Hand-over note, visit to a contract heat-treatment shop

They bright-anneal steel and soft magnetic parts and want a single-chamber horizontal vacuum furnace, loaded from the front. Other shops have the same need; plan on 20 furnaces a year. Price class is the middle of the market.

**Charge**
- Basket 500 wide, 500 high, 800 mm long; 500 kg gross.
- The charging truck is 1,100 mm wide. Its two forks are 100 wide, 60 high and 320 mm apart between centres; it sets loads down 800 to 1,100 mm above the floor.
- 1,150 °C, even within ±10 °C over the basket.
- Parts must stay bright and pick up no carbon. They ask for 0.01 Pa before heating.
- One charge every 14 hours, loading to loading.

**Place**
- Indoor shop, 5 to 40 °C.
- Bay 6.5 m wide, door open or shut, and 5 m deep with the door shut. The open door may stand in the truck aisle.
- The crane carries loads across above 4.2 m, so nothing fixed may stand higher.
- The floor bears 12 tonnes for the furnace, dry and empty, spread over its feet.

**Supplies**
- 400 V three-phase, 360 A at most.
- Cooling water: 25 m³/h at 3 bar, through PN16 DN50 flanges.
- Inert gas main at 16 bar, PN16 DN40 flange. Compressed air at 6 bar.

**People**
- One person swings the door by hand, with no more than 120 N.
- The door must stay locked until the chamber is back at air pressure and the load is cold.
- Surfaces within reach stay below 60 °C.
- Electrical equipment to IEC 60204-1. The mains must be switched off and padlocked from outside.

---

**What the charge and the pressure ask for**

I size the work zone at 600 × 600 × 900 mm and 600 kg, which leaves room round the 500 kg basket. Heating 500 kg of steel by 1,130 K takes 500 × 0.65 × 1,130 = 367 MJ. At 150 kW that is 41 minutes of full power before losses, so heating doesn't set the 14-hour cycle. Cooling does: in vacuum a hot charge loses heat almost only by radiation. The vessel must therefore also hold gas. I choose 2 bar absolute, with relief at 1.2 bar gauge.

**A cold wall with water in it**

A retort heated from outside would be simpler. At 1,150 °C, though, one atmosphere puts 0.1 × 750 / 10 = 7.5 MPa into a 10 mm wall of 750 mm radius, and heat-resisting steel creeps at a few MPa there. So the heaters go inside and the wall stays cold.

The inner shell is stainless 304, 10 mm thick, with a bore of 1,500 mm. A 12 mm jacket of P355 surrounds it across a 14 mm water gap. The worst case for the inner shell is vacuum inside and 3 bar of water outside, 4 bar in all. For a plain shell, 2.6 E (t/D)^2.5 / (L/D) gives about 12 bar before buckling. A 6 mm shell would buckle at about 3.4 bar. The openings lower the figure, so the wall round them has still to be calculated, and the vessel gets a pressure test.

**Closing 229 kN in one movement**

The door's O-ring has a mean diameter of 1,560 mm. At 1.2 bar the gas pushes with 0.12 × π/4 × 1,560² = 229 kN. Sixteen swing bolts could hold that, but someone would tighten them every cycle and could slacken them under pressure. I use a toothed ring that turns by 11.25°. Each of its 16 teeth takes 14.3 kN.

C45 wedges on the door's teeth rise at 3° and end in a flat land, so pressure cannot turn the ring back. Squeezing the seal takes an estimated 16 kN. With friction of 0.1 on two faces that needs 16 × (0.05 + 0.2) × 0.827 = 3.3 kN m. Two 80 mm air cylinders push with 3.0 kN each on an arm of 0.97 m: 5.8 kN m. A sprung bolt blocks the locked ring. Its solenoid gets current only near air pressure and with both load thermocouples under 45 °C. An open door puts the load within reach, and a limit of 80 °C would miss the 60 °C by 20 K. I take off 5 K for the thermocouples' error and 10 K for parts of the load that are hotter than they read: 60 - 5 - 10 = 45 °C. The longer cooling counts towards the 14 hours. Near its end the inverter halves the fan's speed, so that the fan heats the gas with about 22 / 8 = 3 kW instead of 22.

The door hangs on an arm with a pin at each end, so it can leave the ring squarely. Its 6.8 kN m acts on bushes 432 mm apart, 15.7 kN each. At 0.1 friction on a 20 mm radius that is 63 N m, or about 40 N at the handle, 1.69 m away. Two ribs spread the bracket's load round the jacket.

**A hot zone without carbon**

Graphite heaters and felt cost less, but the charge may pick up no carbon. Heaters, hearth and the two inner shields are molybdenum; three outer shields are stainless.

Six bands, 60 × 0.8 mm, form three zones, because the ends of the chamber lose more heat than its middle. Two bands in series have 12.6 mΩ hot, so 25 V gives 25² / 0.0126 = 50 kW a zone. The shields float in grooved ceramic spools, since they grow by up to 2 %.

Four hearth rails stand on 12 posts, 490 N each if they share 600 kg evenly. The gaps for the forks are 130 mm wide between the posts and centred 320 mm apart. The rails' tops lie 950 mm above the floor.

**Cooling gas without a shaft seal**

A 22 kW fan at the rear drives gas through 16 nozzles, the load and a finned water exchanger. A motor outside would need a vacuum-tight seal on a shaft at 2,940 rpm. Instead the motor stands in the gas, inside a water-jacketed can, and only its cables pass the wall. The backfill port narrows to 12 mm, so that a stuck valve cannot outrun the relief valve while the gas is cold: 12² × 17 bar against 40² × 2.2 bar. With hot gas that has to be worked out.

**Where the big pump can stand**

Roots and rotary pumps alone don't reach 0.01 Pa, so an oil diffusion pump follows them. Pump, baffle and valve seat reach 1.9 m above the floor. Under the vessel they would lift the hearth far above the truck's 1.1 m. Behind the motor can, the valve's 1,060 mm lid would stretch the depth from 4.27 to 5.3 m. So the pump stands beside the vessel, and a 710 mm duct rises to its valve at 48°.

The atmosphere holds the main disc down with 0.1 × π/4 × 665² = 35 kN. Its cylinder lifts 18 kN, so the valve cannot open onto a chamber full of air.

**Making twenty a year**

Twenty a year don't repay casting patterns or press tools. Shells and ducts are rolled and seam-welded; heads are spun. Flanges and the lock ring are turned, and the ring's slots are milled from both sides. Brackets and cabinet panels are cut from plate or sheet, so their shapes stay flat or simply bent. Ceramics are pressed or extruded, then fired; only the electrodes' bushes are ground. Openings through the inner shell and its jacket are bored in line after welding.

Pumps, blower, motor, transformers, air cylinders, gas and water valves, gauges, finned coils and control gear are bought. The three large valves of the pumping line are made in the shop.

**Order of building**

1. Weld and leak-test the vessel, then set up the water stand and transformer table.
2. Slide in the exchanger, close its glands, and fit the fan unit and can from the rear.
3. Slide in the hot zone, then fit hearth and electrodes.
4. Fit ring, rollers, stops and cylinders, then door and hinge arm.
5. Build the pump stand, diffusion pump, main valve and duct, then blower, backing pump and small valves.
6. Connect the services and set the cabinet.

Separate stands carry the pumps' weight straight to the floor.

**Check against the brief**

- Basket: met, with 600 × 600 × 900 mm. 500 kg: the hearth is meant for 600 kg, but its creep at 1,150 °C isn't calculated yet.
- Truck: met for size. Forks of 100 × 60 mm fit gaps of 130 × 100 mm, 950 mm lies within its lift, and the open door stays about 0.9 m from the centre line. The buyer must say whether the forks reach past the basket's middle, 0.87 m behind the ring's face.
- 1,150 °C, ±10 °C, 0.01 Pa and 14 hours: to be tested. The cooling time to 45 °C must first be calculated, with the buyer's water temperature.
- Brightness: to be tested. No carbon: to be tested. The hot zone has no graphite, but oil vapour from the pump is held back only by the cooled baffle.
- Shop at 5 to 40 °C: not shown; the cabinet's heat at 40 °C needs a sum.
- Bay width: met, 5.28 m shut and about 5.66 m with the door open, of 6.5 m.
- Depth: met, 4.27 m plus 0.22 m for the bend of the fan's cable, of 5 m.
- Height: met, 3.75 m of 4.2 m.
- Floor load: estimated 8.7 t against 12 t; to be weighed.
- Current: met. Three zones limited to 125 A, each between two phases, draw 217 A a line. Motors and boiler add 85 A and controls a few more: about 305 A of 360 A.
- Water: estimated 22 m³/h; to be tested. Flanges (PN16, DN50 and DN40), gas main at 16 bar and air at 6 bar: met.
- Door force: about 40 N calculated; to be tested.
- Locked until safe: missed for pressure, to be tested for heat. The latch blocks the ring, and its circuit decides when it is freed. At 45 °C read, 5 K of error and 10 K within the load add up to 60 °C; the 10 K are an allowance, to be measured in the densest charge. Within 20 mbar of the air, 3.8 kN can still push on the freed door; the circuit needs a delay for venting.
- 60 °C: to be tested, at unloading by the same measurement. The duct has no water jacket, only a shield against the hot zone; how warm it gets is still to be calculated.
- Padlocked isolator: met, the breaker's outside handle takes three padlocks. Electrodes guarded against tools: missed. The rest of IEC 60204-1: to be tested.
- Price class: not costed.

The 25 V electrodes are bare, and a spanner across a pair of them would arc and burn someone. They need a fixed insulating cover before release, which the model doesn't have. Still to be worked out are its fixing to the vessel, the way out for six cables and six hoses, and how it comes off for work on the electrodes. A closed plinth would give no access to the cabinet's floor anchors, so an opening of 140 × 100 mm lies opposite each of the four.

Weak spots that stay open: the cabinet's doors have key locks but no interlock, so its terminals are finger-safe. The hinge bracket's flexing lets the door sink by an estimated 1.7 mm; nuts on the main pin set its height. The gas outlet loses an estimated 7 kW past its baffles, which must change if the rear end misses the ±10 °C.

design.py (build123d, millimetres) builds the pieces and their assembly, and ends with product, the parts list, where each made piece names the folder of its shop programs. Its other words: bodies: what moves as one, the first standing still; joins: how the copies of a body hold; joints: a tree, each at 0 in the pose drawn; stops: copies that meet at the end of a range; loops: pins that close a linkage; couples: gears, screws, belts and cables; cables: drawn only; order: each copy with the way it comes from, and how far; show: about six seconds of the product at work; stands: false if it is held, hung or bolted down; mounted: what a wall, door or bench holds; carries: the load of its use; yearly: how many are made in a year; spec: the ratings, loads, sizes and flows of such a product; drives: what moves each axis; tools: tool points with their payload; fills: oil, gas, sand, potting or vacuum in a vessel, not drawn. Part 1 of 11:

FILE: design.py
"""Single-chamber horizontal vacuum annealing furnace: 600 x 600 x 900 work zone, 150 kW."""
from collections import namedtuple
from functools import cache
from math import acos, asin, atan2, cos, degrees, hypot, pi, radians, sin, sqrt, tan

from build123d import *
from build123d.topology import SkipClean


# The vessel's axis runs along y at x = 0, and the door seals at y = 0. Angles round it count from +x toward +z.
AXIS_Z = 1250
SEAM = 0.1  # fit-up gap on curved faces that are welded
SOCKET = 10  # depth to which a tube stands in its flange
GROOVE_DEPTH, GROOVE_WIDTH, DOVETAIL_DEPTH, DOVETAIL = 0.75, 1.3, 0.8, (0.85, 60)  # O-ring grooves, in cord diameters; a dovetail's mouth and flank angle
CLEAR = {5: 5.5, 6: 6.6, 8: 9, 10: 11, 12: 13.5, 16: 18, 20: 22}
COARSE = {5: 0.8, 6: 1, 8: 1.25, 10: 1.5, 12: 1.75, 16: 2, 20: 2.5}
HEXAGON = {6: (10, 4, 5.2), 8: (13, 5.3, 6.8), 10: (16, 6.4, 8.4), 12: (18, 7.5, 10.8), 16: (24, 10, 14.8), 20: (30, 12.5, 18)}  # flats, head, nut
CIRCLIP = {20: (19, 1.2, 2.6, 4), 25: (23.9, 1.2, 3, 4.4), 40: (37.5, 1.75, 4.4, 6)}  # DIN 471: groove, thickness, width, lug
G14, G12, G1 = 13.16, 20.96, 33.25  # ISO 228 G1/4, G1/2 and G1; water fittings are made up with thread sealant, and none lies in the vacuum
PIPE_PITCH = {G14: 1.337, G12: 1.814, G1: 2.309}
VENT_D = 3  # blind holes in the vacuum are vented
Flange = namedtuple("Flange", "rim thick tube wall circle count bolt cord")
AirCylinder = namedtuple("AirCylinder", "bore stroke square closed cap screws screw collar rod thread pitch end_port", defaults=[False])  # ISO 15552

# Vessel
BORE_R, SHELL_WALL, WATER_GAP, JACKET_WALL, DISH_SKIN = 750, 10, 14, 12, 6  # the jacket carries hinge, ring and lifting lugs
SHELL_R = BORE_R + SHELL_WALL
JACKET_R = SHELL_R + WATER_GAP
OUTER_R = JACKET_R + JACKET_WALL
SKIN_R = OUTER_R - DISH_SKIN
SHELL_END = 2300
KNUCKLE, CROWN, DISH_SKIRT, DISH_SECTORS = 0.15, 1.35, 30, 12  # deep dished heads: knuckle and crown radius over the bore's radius
FLANGE_THICK, TEETH, TOOTH_WIDTH, TOOTH_ROOT_R, TOOTH_TIP_R, TOOTH_FILLET = 55, 16, 136, 808, 842, 10
LOCK_TURN = 180 / TEETH
RING_OFF_TURN = 15  # the ring passes the shell's teeth only beyond its working travel
DOOR_SEAL = (1548, 12)
WATER_BAFFLE_Y, WATER_BAFFLE_BAR, WATER_BAFFLE_ARC = (400, 1930), (WATER_GAP - 1, 10), 336  # the first is open at the top, the second at the bottom
JACKET_STRIP = 200  # the jacket goes on sprung open, is drawn down on the baffles, and is closed by this strip, trimmed to fit
SADDLE_Y, SADDLE_DEPTH, SADDLE_PLATE = (160, 1950), 310, 12
SADDLE_X, LEG_X, SADDLE_CLEAR, SHOULDER_Z, SHOULDER_X, SADDLE_TOP, FOOT_THICK = 865, 570, 265, 675, 805, 785, 20
HAND_HOLE, HAND_HOLE_R, HAND_HOLE_Z = (140, 100), 30, 100  # in the legs' inner faces and the cabinet's plinth, for the anchor bolts
KNEE, KNEE_R = 150, 50  # the rear legs reach that far under the jacket
SADDLE_ANCHOR, SADDLE_ANCHOR_X = 24, -90  # for M20 anchor bolts
HOSE_REST_Z, HOSE_REST_D, HOSE_REST_WALL, HOSE_REST_LENGTH = 590, 42, 3, 450
TRAIN_Y, DUCT_ANGLE = 1140, 48
DUCT = Flange(880, 40, 710, 8, 820, 24, 16, 8)
NOZZLE_FACE = 1090
NOZZLE_SHIELD, NOZZLE_SHIELD_R, NOZZLE_SHIELD_THICK, NOZZLE_SHIELD_LEG = 730, 600, 3, 120  # it shades the duct from the hot cage
BAND_Y = [275 + 190 * k for k in range(6)]
PORT_ROOT = BORE_R - 5
PORT = Flange(150, 18, 60, 10, 110, 4, 16, 5)  # EN 1092 PN16 DN40, tapped
PORT_FACE = 850
POWER_PORT = Flange(130, 20, 80, 17, 105, 3, 10, 4)
POWER_FACE = 840
PROBES = [(0, 590), (150, 370), (150, 750), (150, 1130)]  # angle, y: the limit probe
GAS_PORTS = [(135, 1850), (135, 2020), (135, 2190)]  # backfill, vent, relief
BACKFILL_THROAT = (12, 10)  # bore and length: from a 16 bar main it passes 0.31 kg/s of nitrogen, and the relief valve 0.48
JACKET_PORTS, DRAIN_PORT, LOAD_PORT = [(207, 320), (90, 2230)], (260, 2230), (135, 940)  # the coldest water runs round the door flange first
LIFTING_LUGS, LIFTING_R, LIFTING_EYE, LIFTING_FOOT, LIFTING_THICK = [(79, 185), (101, 2050)], 895, (90, 36), 150, 20
LEAD_TUBE_FACE, LEAD_TUBE_D, LEAD_TUBE_LENGTH, LEAD_TUBE_CONE, LEAD_SEAL_CORD = 2690, 85, 135, 6, 4  # glands in the rear head for the exchanger's two pipes
LEAD_FLOAT, LEAD_GLAND_D, LEAD_GLAND_THICK, LEAD_GLAND_PLAY, LEAD_CAP_D = 4, 74, 14, 0.4, 108  # each gland follows its pipe 4 to any side before the cap clamps it
WATER_SOCKET_D, WATER_SOCKET_RIM, WATER_SOCKET_LENGTH = 36, 48, 30
GAUGE_PIPE_Y, GAUGE_PIPE_Z, GAUGE_PIPE_D, GAUGE_PIPE_X = 600, 265, 34, (690, 1140)
GAUGE_X, LOW_GAUGE_X, GAUGE_STEM, GAUGE_STEM_D, GAUGE_SEAT = [795 + 106 * k for k in range(4)], 940, 285, 14, 14
GAUGE_PIPE_BORE, GAUGE_PIPE_END, GAUGE_SEAT_D, GAUGE_STEM_BORE, GAUGE_SOCKET, GAUGE_THREAD, GAUGE_SOCKET_SEAT = 16, 15, 22, 6, 22, 13, 6
GAUGE_SEAL, UNION_COLLAR, UNION_NECK, UNION_FLATS, UNION_SKIRT = (9, 2.5), (17.5, 3), 12, 27, 10  # a G1/2 union nut draws each gauge onto an O-ring
GAUGE_D, GAUGE_RISE, SIPHON_R, SIPHON_Z, SIPHON_DROP, SIPHON_TWIST = 100, 60, 32, 205, 25, 14
BRACKET_Y, BRACKET_BOLT_X, BRACKET_WIDTH, BRACKET_THICK = (200, 1270, 1720, 2180), 690, 60, 16  # lugs of hot zone and exchanger
TRACK_X, TRACK_THICK, TRACK_LANDS, TRACK_LAND = (650, 725), 15, (*BRACKET_Y, 750), 120
HEARTH_X, HEARTH_Y, POST_D, POST_SEAT, POST_PLAY = (-240, -80, 80, 240), (370, 750, 1130), 30, 25, 0.3
BEARER_LENGTH, BEARER_THICK, BEARER_TOP = 600, 50, -660
CAN = Flange(760, 30, 610, 8, 710, 12, 16, 8)  # the fan motor's housing
NECK_FACE, NECK_THICK, NECK_THREAD, MOTOR_PLATE, PLATE_SPIGOT, PLATE_SCREW, PLATE_SCREW_SEAT = 2690, 60, 26, 30, 5, 12, (20, 13)  # motor, plate and wheel draw out rearward as one
MOTOR_Y = NECK_FACE + MOTOR_PLATE
CAN_LENGTH, CAN_PORT, CAN_WATER_GAP, CAN_JACKET_LENGTH, CAN_WATER_EDGE = 560, 285, 12, 520, 70
MOTOR_OPENING, MOTOR_RECESS, MOTOR_VENT, MOTOR_VENT_CIRCLE, MOTOR_BOX_END, FEEDTHROUGH_PIN = 120, 6, 40, 470, 290, 115
MOTOR_SPIGOT, MOTOR_CIRCLE, MOTOR_SHAFT, MOTOR_SHAFT_LENGTH, MOTOR_KEY, MOTOR_FLANGE, MOTOR_BOLT = 250, 300, 48, 110, 14, 15, 16  # IEC 180 B5

# Lock ring; heights count from the seal toward the front
RING_R, RING_BORE_R, RING_TOOTH_R, RING_SLOT_R, RING_SLOT = 890, 852, 815, 848, 160
RING_FRONT, RING_LIP, RING_BACK, RING_CHAMFER = 120, -105, -135, 4
RING_EYE_ANGLES, RING_EYE_THREAD = (-49, 49), (16, 28)  # for eye bolts
WEDGE_R, WEDGE_WIDTH, WEDGE_LENGTH, WEDGE_THICK, WEDGE_RAMP, WEDGE_SLOPE, WEDGE_SCREWS, WEDGE_FLOOR = 827, 22, 120, 12, 70, 3, 70, 2.5  # ground to suit the ring's channel
WEDGE_THREAD, WEDGE_COUNTERBORE, WEDGE_NOSE, WEDGE_NOSE_SLOPE = (6, 12), 11, 12, 15  # the nose catches a door that stands 6 off its seat
ROLLER_ANGLES, ROLLER_D, ROLLER_WIDTH, ROLLER_FLANGE, RING_FLOAT = (-30, 30, 90, 150, 210), 52, 26, (66, 4), 0.3  # the rollers' flanges keep the ring against the shell's teeth
ROLLER_SHOULDER, ROLLER_COLLAR, ROLLER_THROW, ROLLER_STUD, ROLLER_SLOT_SLOPE = 31, (24, 18), 1, (20, 42), 3  # turned low on its eccentric, a roller slides out sideways
ROLLER_R = RING_BORE_R - ROLLER_D / 2 - 0.1
BLOCK_Y, BLOCK_THICK, BLOCK_FOOT, BLOCK_TOP, BLOCK_CORNER = 150, 20, 70, 50, 10  # roller blocks and ring stops
FLAG_ANGLES, FLAG_THICK, FLAG_HEIGHT, FLAG_Y = (-17, 130), 20, 35, (0, 157)
SENSOR_R, SENSOR_D, SENSOR_LENGTH, SENSOR_GAP = 910, 12, 55, 1.5  # M12x1
LATCH_Y, LATCH_D, LATCH_REACH, LATCH_STROKE, LATCH_PLAY, LATCH_NOSE, LATCH_PITCH, LATCH_CASE = 172, 16, 20, 20, 1, 30, 1.5, (50, 90)  # a sprung bolt blocks the locked ring until the vessel is vented
STOP_WIDTH, STOP_FOOT = 30, 130  # the stops take both cylinders' force; they are set to the fitted ring and then welded
CYLINDER_PIVOT, LUG_X, PIVOT_PLATE, PIVOT_D, PIVOT_STUB, EYE_WIDTH, EYE_PLANE, REAR_EYE, ROD_EYE = (775, 970), -45, 20, 20, 25, 50, 55, 36, 77
PIVOT_COLLAR, PIVOT_END, PIN_PLAY = 38, 6, 0.06
RING_LUG_FOOT, RING_LUG_TOP, RING_LUG_HEAD, RING_LUG_CORNER = 90, 70, 30, 12
RING_CYLINDER, RING_ROD_OUT = AirCylinder(80, 300, 94, 128, 43, 72, 10, 45, 25, 20, 1.5), 46
ROD_THREAD, ROD_EYE_SOCKET, ROD_NUT = {20: 40, 36: 72}, 33, 10  # lengths of ISO 15552, ISO 8139 and ISO 8675
PIVOT_R, PIVOT_ANGLE = hypot(*CYLINDER_PIVOT), degrees(atan2(CYLINDER_PIVOT[1], CYLINDER_PIVOT[0]))
BRACKET_FOOT_R, BRACKET_TOP_R, BRACKET_SPAN, BRACKET_CORNER = 905, 1280, 130, 8
CHEEK_THICK, CHEEK_CLEAR, CHEEK_HEEL, CHEEK_CROWN, UPPER_CHEEK_R, LOWER_CHEEK_R = 12, 10, 280, 90, 1270, 1220

# Door and hinge
DOME_CROWN, DOME_KNUCKLE, KNUCKLE_R = CROWN * BORE_R + OUTER_R - BORE_R, KNUCKLE * BORE_R + OUTER_R - BORE_R, (1 - KNUCKLE) * BORE_R
KNUCKLE_Z = FLANGE_THICK + DISH_SKIRT
DOME_POLE = KNUCKLE_Z - sqrt((DOME_CROWN - DOME_KNUCKLE) ** 2 - KNUCKLE_R ** 2)
HINGE_X, HINGE_Y, ARM_LENGTH, ARM_ANGLE, ARM_HEIGHT, ARM_WIDTH, ARM_PLATE, ARM_WEB = -1090, -110, 810, 32.5, 490, 64, 20, 10
HINGE_PIN, HINGE_HEAD, HINGE_BOSS, BUSH_D, BUSH_LENGTH, BUSH_PRESS, ARM_WEB_LENGTH = 40, (54, 30), 90, 50, 50, 0.07, 731
LUG_THICK, LUG_EYE, LUG_FILLET, HINGE_WEB, HINGE_WEB_AT, HINGE_WEB_ANGLE = 30, 100, 8, 560, (125, 400), 68
RIB_Y, RIB_THICK, RIB_X, RIB_FLAT, RIB_ANGLES, RIB_TOE, RIB_GAP = (225, 605), 20, -860, 620, (128, 212), 12, 2  # two ribs spread the door's 6.8 kN m round the jacket
RIB_EDGE, RIB_FACES = RIB_X - HINGE_X, (RIB_Y[0] + RIB_THICK - HINGE_Y, RIB_Y[1] - HINGE_Y)
HINGE_LUG = [(35, -25), (RIB_EDGE - RIB_GAP, 285), (RIB_EDGE - RIB_GAP, RIB_FACES[0], RIB_GAP), *[(450, y) for y in RIB_FACES], (RIB_EDGE, RIB_FACES[1]), (-70, 160, 60)]  # from the main pin
DOOR_LUG = [(-110, 270), (-110, 10, 20), (-25, -58, 40), (45, -40, 40), (150, 180)]  # from the door's pin
THRUST_D, THRUST_HEIGHT, THRUST_SEAT, THRUST_ROOM, BOSS_BORE = 68, 19, 4, 68.5, 46  # 51208
DOOR_SENSOR_R, DOOR_SENSOR_LENGTH, DOOR_SENSOR_SUNK, DOOR_SENSOR_THREAD, DOOR_SENSOR_ROOM = 803, 70, 0.5, 20, 13  # in the shell's flange, opposite the hinge
BOSS_FLOOR = ARM_HEIGHT / 2 - THRUST_SEAT
LUG_Z = BOSS_FLOOR + THRUST_HEIGHT
HINGE_LIFT, LIFT_JOURNAL, LIFT_PITCH, LIFT_RELIEF = 5, 60, 3, 5  # the main pin carries the thrust bearing; its nuts set the door that far up or down
Nut = namedtuple("Nut", "d flats height")
LIFT_NUT, LIFT_LOCK_NUT = Nut(36, 55, 31), Nut(48, 75, 24)  # ISO 8673 above; ISO 8675 below
BRACKET_LUG_Z = LUG_Z + HINGE_LIFT
DOOR_SWING, STOP_PIN_R, STOP_PIN_D, SWIVEL_HOLE, BUFFER_D, BUFFER_LENGTH = 100, 85, 36, 44, 56, 40  # under the arm
STOP_PIN_LENGTH, STOP_STUD, STOP_PITCH, STOP_RELIEF, STOP_SPANNER_CIRCLE = LUG_Z + LUG_THICK - ARM_HEIGHT / 2, 24, 2, (21, 4), 22  # a 24 kN knock gives 170 MPa in the neck
DOOR_SWIVEL = degrees((SWIVEL_HOLE - STOP_PIN_D) / 2 / STOP_PIN_R)
SIGHT_D, SIGHT_BORE, SIGHT_FACE, SIGHT_LENGTH, WINDOW_D, WINDOW_THICK, SIGHT_SEAL = 60, 32, 560, 100, 48, 10, (37, 3)
SIGHT_PITCH, SIGHT_THREAD, WINDOW_PROUD, CAP_D, CAP_SKIRT, CAP_FACE, CAP_RELIEF = 2, 24, 1, 88, 20, 10, 4
WINDOW_ROOM, CAP_OPENING, CAP_CHAMFER, SPANNER_HOLE, SPANNER_CIRCLE = 48.5, 36, 4, 6, 70
HANDLE_BOSS, HANDLE_BOSS_LENGTH, HANDLE_BEND = 32, 60, 25
HANDLE_X, HANDLE_SPAN, HANDLE_D, HANDLE_FOOT, HANDLE_RISE, HANDLE_SEAT = 600, 170, 16, 335, 100, 12
BOX_WIDTH, BOX_BOTTOM, BOX_TOP, BOX_FACE, BOX_SHEET, BOX_FLARE, NAME_PLATE = 530, 400, 680, 465, 2, 60, 6
WING_LENGTH, WING_TOP, WING_TIP, SHELF_WING, ROOF_BACK, FLOOR_BACK = 215, 100, 45, 80, 240, 310
BOX_LAMP, NAME_FIELD, NAME_RIM, NAME_MARGIN, NAME_SCREW_EDGE = 390, 3, 22, 5, 10
BOX_HATCH, TAPPING_D, TAPPING_PILOT = (300, 160), 4.8, 3.8  # the lamp is fitted through a hatch behind the name plate
DOOR_WATER_SLOPE = 38

# Hot zone
WORK_ZONE, WORK_Y, LOAD_KG = (600, 900, 600), 750, 600
BAND_R, BAND_WIDTH, BAND_THICK, SUPPORT_ANGLES = 460, 60, 0.8, (35, 145, 215, 325)  # two bands in series: 12.6 milliohm hot, 50 kW at 25 V
SHIELD_R, SHIELDS, SHIELD_PITCH, SHIELD_THICK, CAGE_R, CAGE_WALL = (505, 515, 521, 531, 541), 5, 8, 0.5, 553, 3  # the pitch is the end packs'
PACK = SHIELDS * SHIELD_PITCH + CAGE_WALL
ZONE_FRONT, ZONE_REAR, DOOR_SHIELD_Y, DOOR_SHIELD_R = 150, 1340, 135, 565
HOT_SHIELD_GROWTH, SHIELD_GROWTH, CAGE_GROWTH = 0.007, 0.02, 0.012  # at full heat the molybdenum shields, the hottest stainless one and the cage grow by these fractions
HOT_SHIELDS, HOT_SHIELD_Y, COOL_SHIELD_Y, NOTCH_ROOM, HOT_ROOM, LUG_SLIDE = 2, (ZONE_FRONT, 1332), (158, 1316), 10, 3, 20  # the stainless side shields are shorter by their growth
SIDE_GROOVE, SIDE_GROOVE_R = 8, [500 + 10 * k for k in range(SHIELDS)]  # as they heat, the molybdenum shields float 3 inward in these grooves and the stainless ones 4 outward
CAGE_HOOP_THICK = 10  # lugs and forks straddle two hoops, which take their moment off the cage's wall
DOOR_PLATE_R, CAGE_LIP, CAGE_LIP_GAP = 573, 62, 6  # the cage's lip laps the door's shields and plate, and closes the gap that the zone grows into
GUIDE_SHOULDER, GUIDE_HEAD, GUIDE_THREAD, FORK_ROOM, FORK_LEAD_IN = (16, 20), (24, 11), 18, 9, 10  # ISO 7379; the cage's rear forks slide under the heads
SIDE_PIN_Y, END_PIN_CIRCLE, NOZZLE_Y, NOZZLE_D, NOZZLE_TIP = (170, 1305), 1050, (560, 940), 60, 490
SPOOL_D, SPOOL_NECK, SPOOL_LIP, SPOOL_PLAY, SPOOL_NOTCH = 22, 12, 3, 0.15, 12.2  # the shields' notched edges lie in the spools' grooves
GAS_OUTLET, BAFFLE_D, BAFFLE_CIRCLE, BAFFLE_SHEETS, BAFFLE_GAP = 380, 820, 500, 2, 40  # the baffle pack hides the outlet from the load; its slot opens beside the rear band
BAFFLE_THICK, BAFFLE_KEYHOLE, CAGE_END_THICK = 3, 36, 5  # the baffles bear the fan's suction; the spacers enter by keyholes and hang them on the cage's end
BAFFLE_FRONT = BAFFLE_GAP + BAFFLE_THICK + (BAFFLE_SHEETS - 1) * SHIELD_PITCH
CAGE_BACK = PACK - CAGE_WALL + CAGE_END_THICK
SUPPORT_D, SUPPORT_HEAD_D, SUPPORT_HEAD, CERAMIC_BORE, BAFFLE_SPACER_D, BAND_GAP = 18, 28, 8, 6.5, 30, 22
PROBE_D, CAGE_RIM, CAGE_RIM_THICK, REAR_SHIELD_D = 8, 35, 6, (1086, 1082)
NOZZLE_BORE, NOZZLE_NECK, NOZZLE_END, NOZZLE_CLIP_D, NOZZLE_CLIP = 50, 56, 5, 66, 2
SUPPORT_GRIP = CAGE_R + SUPPORT_HEAD - BAND_R
TERMINAL, TERMINAL_TOP, BRIDGE_TOP, SLEEVE_D = (100, 50), 486, 470, 48
BRIDGE_TENON, BRIDGE_TENON_PLAY = (12, 6), 0.5
BAND_CLAMP_FACE, BAND_SCREW, BAND_SCREW_X = 452, (10, 20), 33  # each joint presses 3700 mm2 of band or more: 0.55 A/mm2
LEAD_D, LEAD_THREAD, LEAD_STUD, LEAD_TAIL, LEAD_RELIEF, LEAD_HOLE = 30, 20, 24, 56, (16.4, 5), 21
LEAD_FLATS, ELECTRODE_FLATS, COLLAR_FLATS = (24, 20), (30, 14), 62  # across and length; the collar's flats key the electrode in its clamp
ELECTRODE_D, ELECTRODE_FOOT, ELECTRODE_TOP, BUSH_FLANGE, COLLAR_THICK, CLAMP_TOP, CABLE_LUG_Z, CABLE_LUG_THICK, JAM_NUT = 36, -200, 110, 12, 12, 40, 62, 12, 18
COLLAR_D, ELECTRODE_PITCH, ELECTRODE_SOCKET, WATERWAY_D, WATERWAY_FLOOR, WATERWAY_THREAD, BUSH_RIM, BUSH_REACH = 74, 2, 28, 18, -90, 18, 80, 40
CABLE_LUG_D, CABLE_LUG_LENGTH, LUG_PORT_X = 40, 130, 100
CLAMP_FOOT, CLAMP_SEAT, CLAMP_POCKET, CLAMP_CORNER, SPRING_WASHER = BUSH_FLANGE + 3, BUSH_FLANGE + COLLAR_THICK, (COLLAR_FLATS + 0.2, COLLAR_D + 2), 16, (23, 2.5)
STEM_SEAL = (ELECTRODE_D, POWER_PORT.cord)
STEM_SEAL_ROOM = (ELECTRODE_D + 1.6 * POWER_PORT.cord, GROOVE_WIDTH * POWER_PORT.cord)
BUSH_SPIGOT, BUSH_HOLE = POWER_PORT.tube - 2 * POWER_PORT.wall - 0.2, ELECTRODE_D + 0.2
RAIL_WIDTH, RAIL_HEIGHT, RAIL_LENGTH, TENON_D, TENON_LENGTH = 25, 50, 940, 14, 20
RAIL_FOOT = -WORK_ZONE[2] / 2 - RAIL_HEIGHT
STANDOFF_CIRCLE, STANDOFF_D, STANDOFF_THREAD, SHIELD_ARM_Z, SHIELD_ARM_WIDTH, SHIELD_ARM_THICK = 800, 25, (10, 23), 20, 60, 12
STANDOFF_NECK, STANDOFF_PLAY, STANDOFF_SLIDE = 16, 0.4, 7  # the bolts seat on the necks, which slide outward by 4.8 as the plate grows
PROBE_SEAT, PROBE_LENGTH, PROBE_BOSS, PROBE_HOLE, PROBE_THREAD, PROBE_SEAL, PROBE_NECK = 42, 470, 50, 9, 18, (24, 3), 40

# Gas cooling
EXCHANGER_Y, EXCHANGER_LENGTH, EXCHANGER_SIZE, CASING_SIDE, CASING = 1950, 520, 620, 10, 3
COLLAR_LENGTH, COLLAR_GAP = 312, 3  # the collars reach into the cage's outlet and the wheel's eye
MANIFOLD_D, MANIFOLD_WALL, MANIFOLD_X, MANIFOLD_ENDS, MANIFOLD_THREAD, COIL_STOP = 42, 6, 400, (-180, 790), 20, 12  # each runs unbroken through the rear head
FIN_TUBE_D, FIN_D, FIN_TUBE_PITCH, COILS, COIL_PASSES, COIL_OVERHANG = 25, 90, 100, 4, 6, 15  # the water rises through the passes, so the coils vent themselves
FAN_D, FAN_BACK, FAN_DISC, FAN_WIDTH, FAN_SHEET, FAN_BLADES, FAN_HUB_D, FAN_HUB = 560, 80, 8, 110, 4, 10, 100, (0, MOTOR_SHAFT_LENGTH + 2)  # the hub seats on the shaft's shoulder and overhangs its end
FAN_SEAT, FAN_KEYWAY, BLADE_LENGTH, BLADE_THICK, BLADE_CIRCLE, BLADE_ANGLE, FAN_WASHER_D, FAN_WASHER = 84, 3.8, 125, 8, 460, 50, (70, 17), 8

# Vacuum train, in the plane y = TRAIN_Y
DUCT_Z, ELBOW_MIDDLE, DUCT_FACE_X, DUCT_GAUGE_X = 2380, 200, 1385, 1205
DN150, DN125 = Flange(270, 20, 168, 4, 240, 8, 10, 5), Flange(240, 20, 133, 4, 200, 8, 10, 5)
SEAT = Flange(970, 35, 870, 8, 925, 32, 16, 8)
SEAT_PLATE = 45
PUMP = Flange(750, 24, 646, 8, 720, 20, 12, 8)  # ISO-F 630
Gland = namedtuple("Gland", "d thick circle count start bolt spigot pilot seal bush")
Valve = namedtuple("Valve", "x foot seat top lid cover port disc disc_thick hub hub_height cylinder gland")
MAIN_CYLINDER, SMALL_CYLINDER = AirCylinder(200, 550, 220, 180, 45, 175, 16, 75, 40, 36, 2), RING_CYLINDER._replace(stroke=160, cap=30)
MAIN_GLAND, SMALL_GLAND = Gland(320, 50, 286, 8, None, 12, 100, 20, (125, 5), (44, 40)), Gland(156, 55, 132, 4, 20, 8, 50, 15, (60, 4), (28, 25))
MAIN = Valve(2030, 1905 + SEAT.thick - SOCKET, 1905, 2935, Flange(1060, 40, SEAT.tube, SEAT.wall, 985, 32, 20, 10), 35, DUCT_Z, 700, 25, 90, 90, MAIN_CYLINDER, MAIN_GLAND)
ROUGH = Valve(3520, 2400, 2400, 2778, Flange(360, 22, 254, 4, 320, 8, 10, 5), 22, 2500, 155, 16, 65, 42, SMALL_CYLINDER, SMALL_GLAND)
FORELINE = Valve(2870, 1720, 1720, 1940, Flange(250, 22, 180, 4, 218, 8, 10, 5), 22, 1815, 158, 16, 65, 42, SMALL_CYLINDER._replace(end_port=True), SMALL_GLAND)
MAIN_RESERVE, SMALL_RESERVE = 10, 5  # the stroke that is left when a disc lies on its seat
ROUGH_PIPE_X, ROUGH_OUTLET_Z, FORE_PORT_X, FORE_INLET_Z, FORE_GAUGE_X, FORE_GAUGE_STEM = (2575, 3350), 2335, 3060, 1655, 3150, 310
RISER_FOOT, RISER_COLLAR_Z, RISER_COLLAR_D, RISER_COLLAR_THICK, RISER_GAUGE_Z = 1625, 2120, 205, 20, 1980
RATING_PLATE, RATING_PLATE_Z, RATING_PLATE_ANGLE = (124, 72, 1), 2410, -2
ROD_SEAL_WALL, ROD_SEAL_LENGTH, ROD_SEAL_LIP, CYLINDER_COLLAR, SEAT_FLOOR, SEAT_LAND, DROP_HOLE = 8, 20, 1, 8, 20, 4, 9
SEAT_THROAT, SET_SCREW = 125, (8, 20)  # on this throat the small cylinders lift their discs against the atmosphere
SEAL_LOAD, ATMOSPHERE = 0.8, 0.1  # MPa; the first squeezes a disc's O-ring by a fifth
EYE_CIRCLE, EYE_ANGLE, EYE_THREAD, EYE_DRILL = 860, 55, (16, 25), 28.5
KF_RIM, KF_TUBE, KF_BORE, KF_GAP, KF_STUB, CUFF_LENGTH = 40, 28, 24, 3.9, 70, 30  # ISO 2861 KF25
ELBOW_TANGENT, FORE_ELBOW_R, PUMP_ELBOW_R = 15, 127, 152
FORE_BELLOWS_LENGTH, FORE_BELLOWS_D, WELD_END, TIE_RING, TIE_RODS, TIE_ROD = 300, 165, 75, 10, 3, 10  # it takes up 5 each way in the ring of roughing line and foreline
FOLD_PITCH = 20
BAFFLE_HEIGHT, BOILER_Z, COIL_TAIL_Z, PUMP_TAIL_R = 240, 200, (690, 1540), 370
BOILER_SKIRT, BOILER_SKIRT_Z = 730, (150, 420)
ROOTS_Z, ROOTS_CENTRES, ROOTS_LENGTH, ROOTS_COVER, ROOTS_INLET, ROOTS_OUTLET, ROOTS_SHAFT, ROOTS_FOOT_X = 1240, 180, 430, 80, 1455, 1000, 50, 180
PUMP_ELBOW_Z, BELLOWS_D = 675, 212
TUBE, TUBE_WALL, RAIL_LOW, TUBE_CAP = 70, 5, 50, 3
FRAME_X, FRAME_Y, FRAME_TOP, GUSSET, GUSSET_TOE, GUSSET_THICK = 510, 410, 965, 115, 8, 6
BEARER_THREAD, HEADER_WALL = (12, 18), 10  # the headers' wall holds the whole thread of a fitting
STAND_SQUARE, STAND_HEAD, STAND_CAP, STAND_BOLTS, ANCHOR_HOLE = 620, (104, 184), 15, 144, 14
STAND_FOOT, STAND_FOOT_THICK, STAND_FOOT_SHIFT, STAND_ANCHOR, STAND_ANCHOR_AT = 140, 10, 30, 22, 68  # the stand is shifted and shimmed to suit the duct, then anchored with M12 and grouted
FRAME_GAP = 5  # vessel, service stand, transformer table and pump stand are shipped and set up apart
HOLDING_PUMP = (2700, 1750)

# Services
MAIN_TAIL, LARGE_TAIL, SMALL_TAIL, HOSE_WALL, NIPPLE_LENGTH, BRANCH_VALVE_LENGTH, ELBOW_TAIL = 32, 19, 12, 3, 45, 90, (15, 60)  # hose tails
TAIL_BORE = {MAIN_TAIL: 25, LARGE_TAIL: 14, SMALL_TAIL: 9}
TAIL_THREAD = {MAIN_TAIL: G1, LARGE_TAIL: G12, SMALL_TAIL: G12}
TAIL_FLATS = {MAIN_TAIL: 41, LARGE_TAIL: 27, SMALL_TAIL: 27}
BRANCH_TAILS = [SMALL_TAIL] * 3 + [LARGE_TAIL] + [SMALL_TAIL] * 4 + [MAIN_TAIL]  # electrodes, jacket, door, transformers, motor can, pumps, exchanger
SERVICE_X, SERVICE_Y, SERVICE_TOP, SERVICE_GUSSET = 830, TRAIN_Y + STAND_SQUARE / 2, 668, 70
HEADER_Y, HEADER_LENGTH, BRANCH_X, HEADER_GAUGE_X, HEADER_POST_X = (1690, 1870), 1000, [140 + 100 * k for k in range(len(BRANCH_TAILS))], 40, 1680
FLOOR_RAIL_END = 1600
WATER_FLANGE, RAISED_FACE = Flange(165, 20, 60, 3, 125, 4, 16, None), (102, 3)  # EN 1092 PN16 DN50
SHELF_X, SHELF_Y, SHELF_POSTS_Y, SHELF_THICK = (-1385, -900), (980, 2060), (1100, 1880), 15
TRANSFORMER_X, TRANSFORMER_Y, TRANSFORMER_BOLTS, TRANSFORMER_FOOT, TRANSFORMER_HEIGHT, FLAG_LENGTH = -1150, (1160, 1520, 1880), (380, 260), 10, 470, 50
AIR_PLATE_Z, AIR_PLATE = 1000, (STAND_SQUARE + 40, 300, 6)
CONDUIT_Y, JUNCTION_ANGLE, JUNCTION_PAD, JUNCTION_BOX = 750, 120, 12, (120, 160, 70)
JUNCTION_PAD_SIZE, JUNCTION_SCREWS, AIR_UNIT_X, AIR_UNIT_SCREWS, UNIT_FOOT = (40, 210), 184, (-170, 110), 170, 4
ISLAND_SLICES, ISLAND_GAP = [42] + [16] * 7, 2  # the wide valve serves the main cylinder
ISLAND_X = [sum(ISLAND_SLICES[:k]) + (width - sum(ISLAND_SLICES)) / 2 for k, width in enumerate(ISLAND_SLICES)]

# Cabinet; x counts from its middle, y from its front
CABINET_X, CABINET_Y, CABINET_WIDTH, CABINET_DEPTH, CABINET_HEIGHT, PLINTH, SHEET = 2545, -510, 1650, 500, 1900, 170, 2
PANEL_BOTTOM, PANEL_TOP, PANEL_DEPTH, PANEL_GAP, PANEL_SWING = 246, 1843, 24, 5, 120
SILL_TOP, HEADER_FOOT, BODY_FRONT, FRONT_FRAME, FRAME_BORDER, MULLION = 236, 1847, 32, 3, 45, 50
PANEL_PIVOT, PANEL_PIVOT_D, PANEL_PIVOT_LENGTH, GASKET, CAM_THICK, CAM_SQUARE = (14, 13), 10, 80, 12, 4, 8
PLINTH_SHEET, PLINTH_FLANGE, PLINTH_ANCHOR, WALL_FLANGE, FRAME_LAP, OPENING_R = 3, 50, (725, 30), 30, 25, 10
CAM_WIDTH, CAM_HEEL, CAM_CATCH, CAM_CORNER, CAM_THREAD = 18, 10, 16, 4, (5, 15)
LOCK_X, LOCK_Z, LOCK_SIZE, LOCK_SPINDLE = 82, 1046, (36, 138), 45
STAY_AT, STAY_LENGTH, STAY_BAR, STAY_Y, STAY_RUN_OUT = 300, 450, (20, 8), 18, 5  # in the gap under each door
STAY_PIN_D, STAY_PIN_LENGTH, STAY_STUD_LENGTH, STAY_STUD_HEAD, PIVOT_PLAY = 8, 16, 10, (14, 4.8), 0.3  # the stud's head: ISO 8746
HEADER_LAP, HEADER_SCREW_X, HEADER_SCREW_Y = 20, (-790, 0, 790), 44  # the header is screwed onto the roof and lifts off to free the doors
BEACON_AT = (-730, 105)
Instrument = namedtuple("Instrument", "width height bezel depth window places")  # window: width, height, rise
INSTRUMENTS = {
    "Touch screen": Instrument(448, 302, 8, 60, (358, 243, 0), [(-432, 1378)]),
    "Programmer": Instrument(80, 144, 10, 110, (62, 62, 22), [(-308, 1040)]),
    "Panel meter": Instrument(86, 84, 12, 50, (72, 70, 0), [(152 + 170 * k, 1691) for k in range(4)]),
    "Vacuum meter": Instrument(250, 84, 8, 200, (170, 18, 18), [(215, 1405)]),
    "Recorder": Instrument(150, 144, 12, 180, (126, 66, -24), [(633, 1402)]),
    "Zone controller": Instrument(96, 96, 10, 100, (78, 50, 12), [(162 + 251 * k, 1041) for k in range(3)]),
    "Hour counter": Instrument(94, 70, 10, 80, (74, 30, 8), [(162, 1166)]),
    "Process timer": Instrument(96, 96, 10, 100, (84, 60, 12), [(413, 1160)]),
    "Limit controller": Instrument(72, 72, 10, 100, (56, 34, 10), [(668, 1162)])}
DISPLAYS = ["Touch screen", "Programmer", "Panel meter", "Vacuum meter", "Recorder", "Process timer"]
BEZEL_LAP = 4  # cut-outs are that much smaller than their bezels (IEC 61554)
LAMP_X, LAMP_Z, STOP_BUTTON, KEY_SWITCH, DEVICE_HOLE = [-642 + 216 * k for k in range(3)], 1686, (-738, 1384), (-536, 1084), 22.5
LAMP_DEPTH, SWITCH_DEPTH, BEACON_STEM = 45, 50, 20  # behind the sheet's face
MOUNT_Y, MOUNT_SIZE, MOUNT_Z, MOUNT_THICK = 455, (1500, 1540), 1045, 3
DIN_RAIL_X, DIN_RAIL_Z, DIN_RAIL_LENGTH = 360, (1700, 1230, 1040, 740), 600  # power lies behind the left door, control behind the right one
WIRE_DUCT, WIRE_DUCT_Z, WIRE_DUCT_X, WIRE_SLOT, WIRE_SLOT_PITCH, WIRE_SLOT_FLOOR = 60, (1550, 890), 700, 8, 40, 15  # two level ducts and an upright one
ZONE_X, FAN_OUTPUT_X, BREAKER_X, PHASE_PITCH = [190 * k - 560 for k in range(3)], -75, [330 + 60 * k for k in range(6)], 45
Device = namedtuple("Device", "width height depth ways places")  # ways: the terminal screws on each shoulder
SCREWED = {
    "Main breaker": Device(140, 257, 110, 3, [(ZONE_X[1], 1620)]),
    "Heater contactor": Device(165, 210, 180, 3, [(ZONE_X[1], 1160)]),
    "Thyristor controller": Device(170, 330, 200, 3, [(x, 620) for x in ZONE_X]),
    "Fan inverter": Device(220, 380, 210, 7, [(-165, 1590)])}
CLIPPED = {  # x and rail
    "PLC": Device(300, 100, 75, 20, [(440, 0)]),
    "Power supply": Device(70, 125, 125, 4, [(120, 0)]),
    "Safety relay": Device(45, 100, 115, 4, [(200, 0)]),
    "Control transformer": Device(106, 120, 110, 6, [(220, 1)]),
    "Heat relay": Device(22, 90, 80, 2, [(240, 2)]),
    "Motor breaker": Device(54, 90, 75, 3, [(x, 1) for x in BREAKER_X]),
    "Pump contactor": Device(55, 90, 115, 3, [(x, 2) for x in BREAKER_X[2:]]),
    "Earth block": Device(100, 70, 55, 5, [(110, 3)]),
    "Terminal row": Device(250, 70, 75, 24, [(300, 3)])}
ZONE_FEEDERS, PUMP_FEEDERS = ("front zone", "middle zone", "rear zone"), ("boiler", "holding pump", "blower", "backing pump")
Entry = namedtuple("Entry", "thread x")
ENTRIES = {  # each gland in the back wall lies under what its cable serves
    "mains": Entry(60, -695), **{name: Entry(40, x) for name, x in zip(ZONE_FEEDERS, ZONE_X)}, "fan": Entry(32, FAN_OUTPUT_X), "earth": Entry(16, 70),
    "junction box": Entry(60, 140), "duct gauge": Entry(32, 210), "valve island": Entry(20, 260), "dump valve": Entry(16, 300),
    "backing gauge": Entry(16, 335), "ion gauge": Entry(16, 370), "riser gauge": Entry(16, 405),
    **{name: Entry(d, x) for name, d, x in zip(PUMP_FEEDERS, (25, 20, 25, 25), BREAKER_X[2:])}}
GLAND_CABLE = {16: 8, 20: 12, 25: 16, 32: 20, 40: 28, 60: 44}  # the cable that each metric gland grips
GLAND_Z, GLAND_PLATE, GLAND_PITCH = 222, (1500, 90, 8), 1.5
EARTH_STUD, EARTH_SEAT, DOOR_EARTH, VESSEL_EARTH, SPACER_D, SPACER_THREAD = (6, 16), (16, 2), (600, 800), (720, 120), 30, (8, 18)
VENT_Z, VENT_SIZE = (480, 1750), 224  # in the left wall
ISOLATOR_DROP, ISOLATOR_DRIVE, ISOLATOR_PLATE, ISOLATOR_LEVER, ISOLATOR_SHAFT = 40, 60, (80, 12, 20), 125, 10  # the main breaker's handle stands on the left wall
ISOLATOR_HUB, ISOLATOR_SOCKET, PADLOCK_HOLE = 20, 30, 8

HERE = (Pos(),)
CUT = Mode.SUBTRACT
ALONG_X, ALONG_Y, TO_FRONT, TO_LEFT, FLIP = Rot(0, 90, 0), Rot(-90, 0, 0), Rot(90, 0, 0), Rot(0, -90, 0), Rot(180, 0, 0)
SIDE_VIEW = Plane.YZ.location
VESSEL = Pos(0, 0, AXIS_Z)
FRONT = VESSEL * TO_FRONT


def radial(angle, y=0, r=0):
    """A place on the vessel whose z points outward."""
    return Pos(0, y, 0) * Rot(0, 90 - angle, 0) * Pos(0, 0, r)


def polar(r, angle):
    return r * cos(radians(angle)), r * sin(radians(angle))


def circle(count, d, z=0, start=None):
    """Places on a bolt circle; they straddle the centre lines unless start is given."""
    first = 180 / count if start is None else start
    return [Rot(0, 0, first + k * 360 / count) * Pos(d / 2, 0, z) for k in range(count)]


def corners(x, y, z=0):
    return [Pos(i * x / 2, j * y / 2, z) for i in (-1, 1) for j in (-1, 1)]


def on(frames, places):
    return [frame * place for frame in frames for place in places]


def lifted(frames, z):
    return on(frames, [Pos(0, 0, z)])


def sketch(points):
    """A closed outline; a third number rounds that corner."""
    with BuildSketch() as outline:
        Polygon(*[p[:2] for p in points], align=None)
        for p in points:
            if len(p) > 2:
                fillet(outline.vertices().sort_by_distance((p[0], p[1], 0))[0], p[2])
    return outline.sketch


def tapered(foot, low, top, high, corner):
    """The outline of a lug that narrows from its foot to its rounded top."""
    return [(-foot / 2, low), (foot / 2, low), (top / 2, high, corner), (-top / 2, high, corner)]


def prism(face, z0, z1, at=HERE, mode=Mode.ADD):
    for place in at:
        extrude(place * Pos(0, 0, z0) * face, z1 - z0, dir=place.z_axis.direction, mode=mode)


def plate(points, z0, z1, at=HERE, mode=Mode.ADD):
    prism(sketch(points), z0, z1, at, mode)


def turn(points, at=HERE, mode=Mode.ADD):
    """Revolves a profile of (radius, z)."""
    for place in at:
        revolve(place * TO_FRONT * sketch(points), place.z_axis, mode=mode)


def boss(d, z0, z1, at=HERE, mode=Mode.ADD):
    with Locations(*lifted(at, (z0 + z1) / 2)):
        Cylinder(d / 2, z1 - z0, mode=mode)


def bore(d, z0, z1, at=HERE):
    boss(d, z0, z1, at, CUT)


def ring(outside, inside, z0, z1, at=HERE):
    boss(outside, z0, z1, at)
    bore(inside, z0, z1, at)


def block(x0, x1, y0, y1, z0, z1, at=HERE, mode=Mode.ADD):
    with Locations(*on(at, [Pos(x0, y0, z0)])):
        Box(x1 - x0, y1 - y0, z1 - z0, align=Align.MIN, mode=mode)


def pad(x, y, z0, z1, at=HERE, mode=Mode.ADD, r=0):
    """A centred rectangle, with corner radius r."""
    if r:
        plate([(-x / 2, -y / 2, r), (x / 2, -y / 2, r), (x / 2, y / 2, r), (-x / 2, y / 2, r)], z0, z1, at, mode)
    else:
        block(-x / 2, x / 2, -y / 2, y / 2, z0, z1, at, mode)


def hexagon(flats, z0, z1, at=HERE, mode=Mode.ADD):
    plate([polar(flats / sqrt(3), 60 * k) for k in range(6)], z0, z1, at, mode)


def recess(inside, outside, z0, z1, at=HERE):
    turn([(inside / 2, z0), (outside / 2, z0), (outside / 2, z1), (inside / 2, z1)], at, CUT)


def flats(across, z0, z1):
    block(across / 2, across, -across, across, z0, z1, circle(2, 0, start=0), CUT)


def groove_section(seal, captive=False):
    """The groove for an O-ring (bore, cord) in a face that looks along +z: the ring lies on its inner wall, or is kept in by a dovetail."""
    d, cord = seal
    mouth = (DOVETAIL[0] if captive else GROOVE_WIDTH) * cord / 2
    depth = (DOVETAIL_DEPTH if captive else GROOVE_DEPTH) * cord
    floor = mouth + captive * depth / tan(radians(DOVETAIL[1]))
    middle = (d + cord) / 2 if captive else d / 2 + mouth
    return [(middle - mouth, 0), (middle - floor, -depth), (middle + floor, -depth), (middle + mouth, 0)]


def groove(seal, at=HERE, captive=False):
    turn(groove_section(seal, captive), at, CUT)


def seated(seal, frames, depth=GROOVE_DEPTH):
    return lifted(frames, seal[1] * (0.5 - depth))


def circlip_seat(d, z):
    """Diameter and flanks of the groove for a circlip that stands at z."""
    return CIRCLIP[d][0], z - 0.05, z + CIRCLIP[d][1] + 0.05


def circlip_groove(d, z):
    floor, *flanks = circlip_seat(d, z)
    recess(floor, d + 1, *flanks)


def lead_in(part, size, *edges):
    """Chamfers the round edges at (diameter, z)."""
    rounds = part.edges().filter_by(GeomType.CIRCLE)
    chamfer([e for e in rounds for d, z in edges if abs(2 * e.radius - d) < 0.01 and abs(e.arc_center - Vector(0, 0, z)) < 0.01], size)


def pitch_of(d):
    return {**COARSE, **PIPE_PITCH}[d]


def tap_drill(d, pitch=None):
    return round(d - (pitch or pitch_of(d)) + 0.01, 1)


def drill_depth(d, depth, pitch=None):
    return depth + 3 * (pitch or pitch_of(d))


def blind_thread(d, depth, at=HERE, pitch=None):
    """A tapped hole that runs against the z of each place."""
    bore(d, -depth, 0, at)
    bore(tap_drill(d, pitch), -drill_depth(d, depth, pitch), 0, at)


def bent(line, t, r):
    """The section of a bent sheet that lies to the left of the line, with inside radius r."""
    ways = [(Vector(*b) - Vector(*a)).normalized() for a, b in zip(line, line[1:])]
    near, far = [], []
    for k, p in enumerate(line):
        a, b = ways[max(k - 1, 0)], ways[min(k, len(ways) - 1)]
        q = Vector(*p) + Vector(-a.Y - b.Y, a.X + b.X) * (t / (1 + a.dot(b)))
        radii = ((), ()) if k in (0, len(line) - 1) else ((r + t,), (r,)) if a.cross(b).Z > 0 else ((r,), (r + t,))
        near.append((*p, *radii[0]))
        far.append((q.X, q.Y, *radii[1]))
    return near + far[::-1]


def dish(radius, inner, outer):
    """A dished head for that bore radius, sector by sector; its wall lies from inner to outer beyond the bore."""
    knuckle, crown = KNUCKLE * radius, CROWN * radius
    centre = Vector(radius - knuckle, DISH_SKIRT)
    pole = Vector(0, DISH_SKIRT - sqrt((crown - knuckle) ** 2 - centre.X ** 2))
    way = (centre - pole).normalized()
    with BuildSketch() as profile:
        with BuildLine():
            for o in (inner, outer):
                Line((radius + o, 0), (radius + o, DISH_SKIRT))
                RadiusArc((radius + o, DISH_SKIRT), centre + way * (knuckle + o), -(knuckle + o))
                RadiusArc(centre + way * (knuckle + o), (0, pole.Y + crown + o), -(crown + o))
            Line((radius + inner, 0), (radius + outer, 0))
            Line((0, pole.Y + crown + inner), (0, pole.Y + crown + outer))
        make_face()
    revolve([(place * TO_FRONT * profile.sketch).face() for place in circle(DISH_SECTORS, 0)], Axis.Z, 360 / DISH_SECTORS)


def mitre(z, angle, end):
    """Cuts the far (1) or near (-1) end off along a plane tilted about y."""
    split(bisect_by=Plane(Pos(0, 0, z) * Rot(0, angle, 0)), keep=Keep.BOTTOM if end > 0 else Keep.TOP)


def seal_of(f):
    return f.tube - 2 * f.wall + 2 * f.cord, f.cord


def flange(f, grooved=False, tapped=False, at=HERE, socket=True):
    """A welding flange: its face on z = 0, its tube toward +z."""
    ring(f.rim, f.tube - 2 * f.wall, 0, f.thick, at)
    if socket:
        bore(f.tube + 2 * SEAM, f.thick - SOCKET, f.thick, at)
    bore(f.bolt if tapped else CLEAR[f.bolt], 0, f.thick, on(at, circle(f.count, f.circle)))
    if grooved:
        groove(seal_of(f), on(at, [FLIP]))


def bolts(f, joints, z=None):
    return on(joints, circle(f.count, f.circle, f.thick if z is None else z))


@cache
def make_hex_bolt(d, length):
    with BuildPart() as bolt:
        hexagon(HEXAGON[d][0], 0, HEXAGON[d][1])
        boss(d, -length, 0)
    return bolt.part


@cache
def make_hex_nut(d):
    with BuildPart() as nut:
        hexagon(HEXAGON[d][0], 0, HEXAGON[d][2])
        bore(d, 0, HEXAGON[d][2])
    return nut.part


@cache
def make_flange_nut(d):
    with BuildPart() as nut:  # DIN 6923
        hexagon(HEXAGON[d][0], 0, d)
        boss(2.1 * d, 0, 0.15 * d)
        bore(d, 0, d)
    return nut.part


@cache
def make_cap_screw(d, length):
    with BuildPart() as screw:
        boss(HEXAGON[d][0], 0, d)
        boss(d, -length, 0)
        hexagon(round(0.8 * d), d / 2, d, mode=CUT)
    return screw.part


@cache
def make_pan_screw(d, length):
    with BuildPart() as screw:
        turn([(0, -length), (d / 2, -length), (d / 2, 0), (0.95 * d, 0), (0.95 * d, 0.74 * d, 0.4 * d), (0, 0.74 * d)])
    return screw.part


@cache
def make_tapping_screw(length):
    d = TAPPING_D
    with BuildPart() as screw:
        turn([(0, -length), (0.5, -length), (d / 2, 0.8 * d - length), (d / 2, 0), (0.95 * d, 0), (0.95 * d, 0.8 * d, 0.4 * d), (0, 0.8 * d)])
    return screw.part


@cache
def make_dowel(d, length):
    with BuildPart() as pin:
        boss(d, 0, length)
        chamfer(pin.edges().filter_by(GeomType.CIRCLE), d / 10)
    return pin.part


@cache
def make_o_ring(d, cord):
    with BuildPart() as seal:
        Torus((d + cord) / 2, cord / 2)
    return seal.part


@cache
def make_circlip(d):
    inside, thick, width, lug = CIRCLIP[d]
    with BuildPart() as clip:
        boss(inside + 1.6 * width, 0, thick, [Pos(-0.2 * width, 0)])
        block(0, inside / 2 + 0.8 * lug, -1.4 * lug, 1.4 * lug, 0, thick)
        bore(inside, 0, thick)
        block(0, d, -0.45 * lug, 0.45 * lug, 0, thick, mode=CUT)
        bore(2, 0, thick, [Pos(inside / 2 + 0.3 * lug, s * 0.93 * lug) for s in (-1, 1)])
    return clip.part


# Vessel
NOZZLE = radial(DUCT_ANGLE, TRAIN_Y)
GAUGE_PIPE = Pos(0, GAUGE_PIPE_Y, GAUGE_PIPE_Z)
POWER_LINES = [radial(90, y) for y in BAND_Y]
LEAD_TUBES = [Pos(MANIFOLD_X, s * (COIL_PASSES - 1) * FIN_TUBE_PITCH / 2) for s in (1, -1)]  # in the rear head: inlet below, outlet above


def tooth_gap(angle):
    """The room between the tooth at that angle and the next."""
    flank = lambda turned, r, side: tuple((Rot(0, 0, angle + turned) * Pos(r, side * TOOTH_WIDTH / 2)).position)[:2]
    root, beyond, pitch = sqrt(TOOTH_ROOT_R ** 2 - (TOOTH_WIDTH / 2) ** 2), TOOTH_TIP_R + 40, 360 / TEETH
    return [flank(0, beyond, 1), (*flank(0, root, 1), TOOTH_FILLET), (*flank(pitch, root, -1), TOOTH_FILLET), flank(pitch, beyond, -1)]

def tooth_gaps(start):
    return [tooth_gap(start + k * 360 / TEETH) for k in range(TEETH)]


def toothed_flange(start):
    ring(2 * TOOTH_TIP_R, 2 * BORE_R, 0, FLANGE_THICK)
    for gap in tooth_gaps(start):
        plate(gap, 0, FLANGE_THICK, mode=CUT)


WALL_OPENINGS = [(DUCT.tube, [NOZZLE]), (POWER_PORT.tube, POWER_LINES), (PORT.tube, [radial(*p) for p in PROBES[:1] + GAS_PORTS]),
                 (PROBE_NECK, [radial(*p) for p in PROBES[1:]]), (KF_TUBE, [radial(*LOAD_PORT)]), (GAUGE_PIPE_D, [GAUGE_PIPE * ALONG_X])]
JACKET_OPENINGS = [*WALL_OPENINGS, (WATER_SOCKET_D, [radial(*p) for p in (*JACKET_PORTS, DRAIN_PORT)])]
OPENING_SPAN = (BORE_R - 120, OUTER_R + 10)


def wall_openings(openings):
    for d, places in openings:
        bore(d + 2 * SEAM, *OPENING_SPAN, places)


SEAM_DOWN, SEAM_UP = (ALONG_Y * Rot(0, 0, 90),), (ALONG_Y * Rot(0, 0, -90),)  # along the vessel, with the long seam at the bottom or the top


DOOR_SENSOR = Pos(*polar(DOOR_SENSOR_R, 360 / TEETH - RING_OFF_TURN))


@cache
def make_shell_flange():
    with BuildPart() as part:
        toothed_flange(-RING_OFF_TURN)
        groove(DOOR_SEAL, [Pos(0, 0, FLANGE_THICK)], captive=True)
        bore(SENSOR_D, 0, DOOR_SENSOR_THREAD, [DOOR_SENSOR])
        bore(DOOR_SENSOR_ROOM, DOOR_SENSOR_THREAD, FLANGE_THICK, [DOOR_SENSOR])
    return part.part


@cache
def make_inner_shell():
    with BuildPart() as part:
        ring(2 * SHELL_R, 2 * BORE_R, FLANGE_THICK, SHELL_END, SEAM_DOWN)
        wall_openings(WALL_OPENINGS)
    return part.part


def strip_sector(grown, mode):
    half = degrees((JACKET_STRIP / 2 + grown) / OUTER_R)
    plate([(0, 0), polar(2 * OUTER_R, -half), polar(2 * OUTER_R, half)], 0, SHELL_END, SEAM_DOWN, mode)


@cache
def make_jacket():
    with BuildPart() as part:
        ring(2 * OUTER_R, 2 * JACKET_R, FLANGE_THICK, SHELL_END, SEAM_DOWN)
        strip_sector(SEAM, CUT)
        wall_openings(JACKET_OPENINGS)
    return part.part


@cache
def make_jacket_strip():
    with BuildPart() as part:
        ring(2 * OUTER_R, 2 * JACKET_R, FLANGE_THICK, SHELL_END, SEAM_UP)
        strip_sector(0, Mode.INTERSECT)
    return part.part


@cache
def make_lifting_lug():
    with BuildPart() as part:
        plate([(-LIFTING_FOOT / 2, JACKET_R), (LIFTING_FOOT / 2, JACKET_R), (LIFTING_EYE[0] / 2, LIFTING_R), (-LIFTING_EYE[0] / 2, LIFTING_R)], -LIFTING_THICK / 2, LIFTING_THICK / 2)
        ring(*LIFTING_EYE, -LIFTING_THICK / 2, LIFTING_THICK / 2, [Pos(0, LIFTING_R)])
        bore(2 * (OUTER_R + SEAM), -LIFTING_THICK, LIFTING_THICK)
    return part.part


WATER_BAFFLE_START = 270 - WATER_BAFFLE_ARC / 2


@cache
def make_water_baffle():
    with BuildPart() as part:
        with BuildSketch(Plane(Rot(0, 0, WATER_BAFFLE_START) * TO_FRONT)), Locations((SHELL_R + SEAM, 0)):
            Rectangle(*WATER_BAFFLE_BAR, align=Align.MIN)
        revolve(revolution_arc=WATER_BAFFLE_ARC)
    return part.part


@cache
def make_rear_inner_dish():
    with SkipClean(), BuildPart() as part:
        dish(BORE_R, 0, SHELL_WALL)
        bore(CAN.rim + 2 * SEAM, 0, BORE_R)
        bore(LEAD_TUBE_D + 2 * SEAM, 0, BORE_R, LEAD_TUBES)
    return part.part


@cache
def make_rear_outer_dish():
    with SkipClean(), BuildPart() as part:
        dish(BORE_R, SKIN_R - BORE_R, OUTER_R - BORE_R)
        bore(CAN.rim + 2 * SEAM, 0, BORE_R)
        bore(LEAD_TUBE_D + 2 * SEAM, 0, BORE_R, LEAD_TUBES)
    return part.part


SADDLE_BEND = 2 * SADDLE_PLATE
LEG_OUTLINE = [(LEG_X, FOOT_THICK), (SADDLE_X, FOOT_THICK), (SADDLE_X, SHOULDER_Z, SADDLE_BEND + SADDLE_PLATE), (SHOULDER_X, SADDLE_TOP, SADDLE_BEND + SADDLE_PLATE)]
BETWEEN_WEBS = (SADDLE_PLATE - SADDLE_DEPTH / 2, SADDLE_DEPTH / 2 - SADDLE_PLATE)


def hand_holes():
    pad(*HAND_HOLE, -SADDLE_X, SADDLE_X, [SIDE_VIEW * Pos(0, HAND_HOLE_Z)], CUT, HAND_HOLE_R)


@cache
def make_saddle_web():
    half = [(LEG_X, SADDLE_CLEAR, 2 * SADDLE_BEND), *LEG_OUTLINE]
    with BuildPart() as part:
        plate(half + [(-p[0], *p[1:]) for p in half[::-1]], 0, SADDLE_PLATE)
        bore(2 * (OUTER_R + SEAM), 0, SADDLE_PLATE, [Pos(0, AXIS_Z)])
    return part.part


@cache
def make_rear_leg_web():
    with BuildPart() as part:
        plate([*LEG_OUTLINE, (LEG_X - KNEE, SADDLE_TOP), (LEG_X - KNEE, SADDLE_CLEAR + 2 * KNEE), (LEG_X, SADDLE_CLEAR + KNEE, KNEE_R)], 0, SADDLE_PLATE)
        bore(2 * (OUTER_R + SEAM), 0, SADDLE_PLATE, [Pos(0, AXIS_Z)])
    return part.part
